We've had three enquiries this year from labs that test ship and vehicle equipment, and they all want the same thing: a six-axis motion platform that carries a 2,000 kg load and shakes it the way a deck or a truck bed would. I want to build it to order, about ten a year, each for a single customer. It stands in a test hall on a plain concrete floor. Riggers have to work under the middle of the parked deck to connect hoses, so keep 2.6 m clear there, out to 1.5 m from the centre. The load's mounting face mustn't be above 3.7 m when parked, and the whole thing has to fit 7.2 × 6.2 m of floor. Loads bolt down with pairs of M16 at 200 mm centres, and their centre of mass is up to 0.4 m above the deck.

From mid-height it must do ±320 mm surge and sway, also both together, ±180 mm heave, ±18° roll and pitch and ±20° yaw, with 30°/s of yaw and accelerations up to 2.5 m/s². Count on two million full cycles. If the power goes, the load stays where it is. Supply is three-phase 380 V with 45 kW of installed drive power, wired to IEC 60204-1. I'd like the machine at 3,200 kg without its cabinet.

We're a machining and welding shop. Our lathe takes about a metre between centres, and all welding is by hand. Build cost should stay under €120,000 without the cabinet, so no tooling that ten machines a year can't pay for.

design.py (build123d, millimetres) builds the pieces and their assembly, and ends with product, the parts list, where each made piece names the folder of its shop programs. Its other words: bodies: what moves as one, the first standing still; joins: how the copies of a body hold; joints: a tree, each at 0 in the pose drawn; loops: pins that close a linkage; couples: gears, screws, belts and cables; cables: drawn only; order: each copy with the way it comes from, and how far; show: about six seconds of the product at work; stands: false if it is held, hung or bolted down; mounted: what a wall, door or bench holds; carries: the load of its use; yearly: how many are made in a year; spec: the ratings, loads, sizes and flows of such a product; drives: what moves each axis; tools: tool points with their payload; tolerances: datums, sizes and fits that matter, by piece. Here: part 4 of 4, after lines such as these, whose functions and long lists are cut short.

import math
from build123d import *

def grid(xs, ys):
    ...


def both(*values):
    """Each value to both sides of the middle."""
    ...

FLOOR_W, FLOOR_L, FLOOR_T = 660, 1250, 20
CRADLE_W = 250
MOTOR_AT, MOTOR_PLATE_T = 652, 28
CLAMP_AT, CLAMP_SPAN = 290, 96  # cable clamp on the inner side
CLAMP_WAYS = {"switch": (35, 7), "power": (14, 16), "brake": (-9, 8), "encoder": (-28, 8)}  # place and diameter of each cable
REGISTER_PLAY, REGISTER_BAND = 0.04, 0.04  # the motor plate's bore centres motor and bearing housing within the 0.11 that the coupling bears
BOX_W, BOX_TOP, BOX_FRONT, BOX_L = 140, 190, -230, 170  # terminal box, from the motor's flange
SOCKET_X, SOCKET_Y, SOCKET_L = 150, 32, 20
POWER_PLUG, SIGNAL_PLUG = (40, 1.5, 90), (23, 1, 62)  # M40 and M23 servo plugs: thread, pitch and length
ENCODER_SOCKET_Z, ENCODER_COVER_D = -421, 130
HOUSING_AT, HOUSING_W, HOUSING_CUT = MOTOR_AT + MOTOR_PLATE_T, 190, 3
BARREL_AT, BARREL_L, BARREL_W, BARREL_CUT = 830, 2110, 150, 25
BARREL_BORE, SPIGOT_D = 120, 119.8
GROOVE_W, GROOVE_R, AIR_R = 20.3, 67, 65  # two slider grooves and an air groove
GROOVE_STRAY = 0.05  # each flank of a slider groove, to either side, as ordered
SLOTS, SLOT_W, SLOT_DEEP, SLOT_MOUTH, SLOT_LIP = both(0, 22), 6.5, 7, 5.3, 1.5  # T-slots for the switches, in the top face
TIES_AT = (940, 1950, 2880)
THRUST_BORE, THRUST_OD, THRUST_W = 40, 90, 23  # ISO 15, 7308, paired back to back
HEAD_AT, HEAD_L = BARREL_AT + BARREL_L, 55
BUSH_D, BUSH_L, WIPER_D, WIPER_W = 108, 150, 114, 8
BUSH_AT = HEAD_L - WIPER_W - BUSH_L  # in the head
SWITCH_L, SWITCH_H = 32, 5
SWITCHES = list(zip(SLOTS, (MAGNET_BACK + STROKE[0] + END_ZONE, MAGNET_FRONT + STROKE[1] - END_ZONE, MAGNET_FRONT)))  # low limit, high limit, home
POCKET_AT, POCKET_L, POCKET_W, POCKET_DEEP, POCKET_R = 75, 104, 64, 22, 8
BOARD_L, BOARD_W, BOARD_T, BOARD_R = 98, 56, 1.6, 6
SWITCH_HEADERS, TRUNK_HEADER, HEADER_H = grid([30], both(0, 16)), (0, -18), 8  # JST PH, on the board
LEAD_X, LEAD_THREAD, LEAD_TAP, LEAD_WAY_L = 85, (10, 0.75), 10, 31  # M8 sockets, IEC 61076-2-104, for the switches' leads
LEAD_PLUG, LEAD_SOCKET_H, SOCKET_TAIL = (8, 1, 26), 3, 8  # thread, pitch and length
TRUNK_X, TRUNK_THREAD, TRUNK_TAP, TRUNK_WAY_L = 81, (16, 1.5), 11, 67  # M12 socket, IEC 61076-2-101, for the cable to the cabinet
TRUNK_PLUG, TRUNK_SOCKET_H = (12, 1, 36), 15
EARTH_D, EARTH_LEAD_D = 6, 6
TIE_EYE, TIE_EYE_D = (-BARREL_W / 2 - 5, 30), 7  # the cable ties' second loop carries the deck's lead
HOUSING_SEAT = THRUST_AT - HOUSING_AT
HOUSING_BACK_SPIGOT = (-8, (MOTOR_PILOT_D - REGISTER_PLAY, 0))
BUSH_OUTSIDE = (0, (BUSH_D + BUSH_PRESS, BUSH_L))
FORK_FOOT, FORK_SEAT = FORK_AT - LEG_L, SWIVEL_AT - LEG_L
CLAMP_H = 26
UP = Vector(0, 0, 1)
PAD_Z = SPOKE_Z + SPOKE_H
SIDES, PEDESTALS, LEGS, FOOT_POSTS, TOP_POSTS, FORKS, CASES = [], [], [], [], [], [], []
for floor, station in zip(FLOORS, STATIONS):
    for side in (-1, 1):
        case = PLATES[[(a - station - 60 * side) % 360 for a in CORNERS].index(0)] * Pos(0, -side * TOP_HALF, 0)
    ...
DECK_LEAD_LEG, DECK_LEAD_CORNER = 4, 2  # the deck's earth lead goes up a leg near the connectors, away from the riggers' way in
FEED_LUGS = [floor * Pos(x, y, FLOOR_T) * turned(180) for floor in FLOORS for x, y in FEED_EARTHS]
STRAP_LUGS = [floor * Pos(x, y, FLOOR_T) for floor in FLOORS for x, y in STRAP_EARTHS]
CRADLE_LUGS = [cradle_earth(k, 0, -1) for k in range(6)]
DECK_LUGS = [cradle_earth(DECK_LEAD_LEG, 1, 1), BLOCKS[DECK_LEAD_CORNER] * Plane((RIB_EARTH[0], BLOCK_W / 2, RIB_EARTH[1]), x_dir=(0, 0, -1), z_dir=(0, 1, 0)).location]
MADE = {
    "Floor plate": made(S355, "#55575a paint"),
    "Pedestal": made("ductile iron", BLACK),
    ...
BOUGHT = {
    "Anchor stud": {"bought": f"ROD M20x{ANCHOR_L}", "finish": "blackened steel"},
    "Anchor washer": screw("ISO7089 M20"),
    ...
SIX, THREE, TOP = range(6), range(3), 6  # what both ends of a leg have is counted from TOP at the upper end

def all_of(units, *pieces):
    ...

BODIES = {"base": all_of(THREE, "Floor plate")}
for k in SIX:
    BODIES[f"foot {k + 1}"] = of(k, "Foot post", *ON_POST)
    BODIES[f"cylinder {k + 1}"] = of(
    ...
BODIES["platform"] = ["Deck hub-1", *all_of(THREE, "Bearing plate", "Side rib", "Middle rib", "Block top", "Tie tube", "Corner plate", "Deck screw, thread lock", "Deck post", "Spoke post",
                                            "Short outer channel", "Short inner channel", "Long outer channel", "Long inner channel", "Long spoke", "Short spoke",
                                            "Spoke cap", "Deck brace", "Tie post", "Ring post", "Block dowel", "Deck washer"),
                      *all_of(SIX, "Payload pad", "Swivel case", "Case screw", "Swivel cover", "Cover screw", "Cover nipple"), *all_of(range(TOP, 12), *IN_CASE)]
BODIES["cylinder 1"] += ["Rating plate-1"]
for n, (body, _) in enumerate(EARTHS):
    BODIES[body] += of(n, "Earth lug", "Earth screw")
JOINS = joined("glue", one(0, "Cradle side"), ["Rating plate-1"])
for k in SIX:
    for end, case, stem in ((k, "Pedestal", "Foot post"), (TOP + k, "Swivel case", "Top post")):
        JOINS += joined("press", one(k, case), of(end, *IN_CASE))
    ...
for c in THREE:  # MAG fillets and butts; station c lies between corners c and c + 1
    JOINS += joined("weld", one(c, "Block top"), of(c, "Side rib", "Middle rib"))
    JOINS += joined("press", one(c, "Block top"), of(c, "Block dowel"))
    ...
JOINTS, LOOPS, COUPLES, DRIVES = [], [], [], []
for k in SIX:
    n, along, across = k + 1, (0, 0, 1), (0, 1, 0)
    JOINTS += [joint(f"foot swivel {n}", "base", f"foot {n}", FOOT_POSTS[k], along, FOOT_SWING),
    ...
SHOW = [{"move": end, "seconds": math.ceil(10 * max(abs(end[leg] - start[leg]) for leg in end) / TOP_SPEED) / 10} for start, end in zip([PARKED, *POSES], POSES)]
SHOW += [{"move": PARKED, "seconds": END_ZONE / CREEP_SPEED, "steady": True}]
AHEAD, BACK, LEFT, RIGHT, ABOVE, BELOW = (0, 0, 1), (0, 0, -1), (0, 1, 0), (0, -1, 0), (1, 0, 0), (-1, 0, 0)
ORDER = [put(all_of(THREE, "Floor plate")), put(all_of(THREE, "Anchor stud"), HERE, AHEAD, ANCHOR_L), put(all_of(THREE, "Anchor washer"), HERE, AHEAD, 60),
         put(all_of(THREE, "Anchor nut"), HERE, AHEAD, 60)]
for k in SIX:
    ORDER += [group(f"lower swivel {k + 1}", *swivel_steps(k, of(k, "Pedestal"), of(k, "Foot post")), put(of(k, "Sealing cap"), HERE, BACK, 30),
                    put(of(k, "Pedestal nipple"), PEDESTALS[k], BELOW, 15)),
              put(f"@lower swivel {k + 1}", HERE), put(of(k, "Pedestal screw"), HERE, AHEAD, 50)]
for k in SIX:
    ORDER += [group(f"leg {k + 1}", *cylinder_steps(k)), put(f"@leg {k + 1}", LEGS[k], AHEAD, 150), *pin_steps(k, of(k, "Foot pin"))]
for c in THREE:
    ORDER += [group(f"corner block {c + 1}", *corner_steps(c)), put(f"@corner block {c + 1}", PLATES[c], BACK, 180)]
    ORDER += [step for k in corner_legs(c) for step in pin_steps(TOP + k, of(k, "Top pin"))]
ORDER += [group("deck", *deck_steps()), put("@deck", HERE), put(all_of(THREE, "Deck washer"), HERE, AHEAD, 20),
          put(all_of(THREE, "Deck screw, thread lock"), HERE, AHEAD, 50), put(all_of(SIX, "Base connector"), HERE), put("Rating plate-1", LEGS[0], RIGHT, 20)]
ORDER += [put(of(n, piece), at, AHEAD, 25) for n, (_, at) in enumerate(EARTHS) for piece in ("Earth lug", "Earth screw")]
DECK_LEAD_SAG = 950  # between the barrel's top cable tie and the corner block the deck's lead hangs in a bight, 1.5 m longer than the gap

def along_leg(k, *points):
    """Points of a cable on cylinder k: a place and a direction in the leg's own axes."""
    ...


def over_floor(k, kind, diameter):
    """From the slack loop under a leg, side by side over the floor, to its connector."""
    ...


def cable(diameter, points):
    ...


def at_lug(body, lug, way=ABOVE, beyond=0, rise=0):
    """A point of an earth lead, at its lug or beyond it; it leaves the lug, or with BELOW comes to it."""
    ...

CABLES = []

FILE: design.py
for k in SIX:
    s = -SIDES[k]  # the side that faces the middle
    power_z, plug_z = [MOTOR_AT + BOX_FRONT + SOCKET_L + plug[2] for plug in (POWER_PLUG, SIGNAL_PLUG)]
    encoder_z, encoder_x = MOTOR_AT + ENCODER_SOCKET_Z, ENCODER_COVER_D / 2 + SOCKET_L + SIGNAL_PLUG[2]
    board_z, header_x = HOUSING_AT + POCKET_AT, HOUSING_W / 2 - POCKET_DEEP + BOARD_T + HEADER_H
    trunk_y = HOUSING_W / 2 + TRUNK_SOCKET_H + TRUNK_PLUG[2]
    across = [((116, y, HOUSING_AT + 5), RIGHT) for y in (143, -120)] + [((105, -160, HOUSING_AT - 30), BACK)]  # just ahead of the motor plate, to the other side
    loops = {
        "switch": [((TRUNK_X, trunk_y, board_z), LEFT), ((98, trunk_y + 35, board_z - 36), (0.5, 0, -1)),
                   *(across if s < 0 else []), ((75, s * 140, CLAMP_AT + 110), BACK)],
        "power": [((SOCKET_X, SOCKET_Y, power_z), AHEAD), ((SOCKET_X, (SOCKET_Y + s * 185) / 2, power_z + 80), (0, s, 0)), ((SOCKET_X - 15, s * 185, power_z), (-0.3, 0, -1))],
        "brake": [((SOCKET_X, -SOCKET_Y, plug_z), AHEAD), ((SOCKET_X + 22, (s * 150 - SOCKET_Y) / 2, plug_z + 60), (0, s, 0)), ((SOCKET_X + 15, s * 150, plug_z - 30), (-0.3, 0, -1))],
        "encoder": [((encoder_x, 0, encoder_z), ABOVE), ((encoder_x + 60, s * 70, encoder_z), (0, s, 0)), ((encoder_x - 15, s * 142, encoder_z + 30), (-1, 0, 0.5))]}
    for kind, (place, diameter) in CLAMP_WAYS.items():
        clamped = [((x, s * (CRADLE_W + CLAMP_H) / 2, CLAMP_AT + place), BELOW) for x in (20, -20)]
        hanging = ((-100 - place, s * (CRADLE_W + CLAMP_H) / 2, CLAMP_AT - 70), (-0.2, 0, -1))
        CABLES += [cable(diameter, along_leg(k, *loops[kind], *clamped, hanging) + over_floor(k, kind, diameter))]
    off_plate = at_lug("base", FEED_LUGS[k]) + at_lug("base", FEED_LUGS[k], ABOVE, 70, 1) + at_lug("base", FEED_LUGS[k], ABOVE, 170, 1 - FLOOR_T)
    CABLES += [cable(EARTH_LEAD_D, off_plate + over_floor(k, "earth", EARTH_LEAD_D)),
               cable(EARTH_LEAD_D, at_lug(f"cylinder {k + 1}", CRADLE_LUGS[k]) + at_lug(f"cylinder {k + 1}", CRADLE_LUGS[k], ABOVE, 45, 8)
                     + at_lug("base", STRAP_LUGS[k], BELOW))]
    CABLES += [cable(2.5, along_leg(k, ((TRUNK_X, HOUSING_W / 2 - SOCKET_TAIL, board_z), RIGHT), ((TRUNK_X + 4, POCKET_W / 2, board_z), RIGHT),
                                    ((header_x + 6, 6 - TRUNK_HEADER[1], board_z), RIGHT), ((header_x, -TRUNK_HEADER[1], board_z), BELOW)))]
    for (y, z), (header_z, header_y) in zip(SWITCHES, SWITCH_HEADERS):
        slot_x = BARREL_W / 2 - SLOT_DEEP / 2
        CABLES += [cable(3, along_leg(k, ((slot_x, y, z - SWITCH_L / 2), BACK), ((slot_x, y, BARREL_AT + 95), BACK), ((LEAD_X, y, BARREL_AT + LEAD_SOCKET_H + LEAD_PLUG[2]), BACK))),
                   cable(2, along_leg(k, ((LEAD_X, y, BARREL_AT - SOCKET_TAIL), BACK), ((LEAD_X + 1, y, board_z + POCKET_L / 2 + 2), BACK),
                                      ((header_x + 7, header_y, board_z + header_z + 7), BACK), ((header_x, header_y, board_z + header_z), BELOW)))]

inward = -SIDES[DECK_LEAD_LEG]
up_the_barrel = along_leg(DECK_LEAD_LEG, ((-105, inward * 131, HOUSING_AT + 10), AHEAD), ((-112, inward * 70, BARREL_AT - 30), (0, -0.6 * inward, 1)),
                          *(((*TIE_EYE, z), AHEAD) for z in TIES_AT), ((-170, 0, HEAD_AT), (-1, 0, -0.8)))
tied, landed = up_the_barrel[-1][1], DECK_LUGS[1].position
bight = [["platform", (tied + landed) / 2 - UP * DECK_LEAD_SAG, Vector(landed.X - tied.X, landed.Y - tied.Y).normalized()]]
CABLES += [cable(EARTH_LEAD_D, at_lug(f"cylinder {DECK_LEAD_LEG + 1}", DECK_LUGS[0]) + up_the_barrel + bight + at_lug("platform", DECK_LUGS[1], BELOW, 500, 10)
                 + at_lug("platform", DECK_LUGS[1], BELOW))]

PAYLOAD_KG = 2000
product = {
    "name": "Six-axis Stewart motion platform, 2,000 kg",
    "yearly": 10,
    "pieces": {name: {"folder": name.lower().replace(" ", "_"), **piece} for name, piece in MADE.items()} | BOUGHT,
    "bodies": BODIES,
    "joins": JOINS,
    "joints": JOINTS,
    "loops": LOOPS,
    "couples": COUPLES,
    "drives": DRIVES,
    "tools": [{"on": "Deck hub-1", "at": [0, 0, PAD_Z], "payload_kg": PAYLOAD_KG}],  # the load lies on the twelve pads, with its centre above them
    "cables": CABLES,
    "order": ORDER,
    "show": SHOW,
    "carries": [{"on": all_of(SIX, "Payload pad"), "newtons": round(PAYLOAD_KG * 9.81)}],
    "stands": False,
    "mounted": all_of(THREE, "Floor plate", "Anchor stud"),
    "tolerances": {
        "Barrel": {"features": [{"at": [0, 0, BARREL_L / 2], "d": BARREL_BORE, "size": "H11"},
                                *({"at": [x, y, BARREL_L / 2], "place": GROOVE_STRAY, "ra": 0.8} for x, y in grid(both(GROOVE_W / 2), both(GROOVE_R - 3)))]},
        "Motor plate": {"features": [{"at": [0, 0, MOTOR_PLATE_T / 2], "size": [0, REGISTER_BAND]}]},
        "Bearing housing": {"features": [{"at": [0, 0, HOUSING_SEAT + THRUST_W], "size": "JS6"},
                                         {"at": [HOUSING_BACK_SPIGOT[1][0] / 2, 0, HOUSING_BACK_SPIGOT[0] / 2], "size": "js7"}]},
        "Rod fork": {"features": [{"at": [0, 0, FORK_SEAT + THRUST_W], "size": "JS6"}]},
        "Cylinder head": {"features": [{"at": [0, 0, BUSH_AT + BUSH_L / 2], "size": "JS7"}]},
        "Rod bush": {"features": [{"at": [BUSH_OUTSIDE[1][0] / 2, 0, BUSH_L / 2], "size": "js7"}, {"at": [0, 0, BUSH_L / 2], "size": "H7"}]},
        "together": [["Rod", "Piston"], ["Rod", "Rod plug"]]},
    "spec": {"grams": 3200000, "volts": 380, "watts": 45000},
}
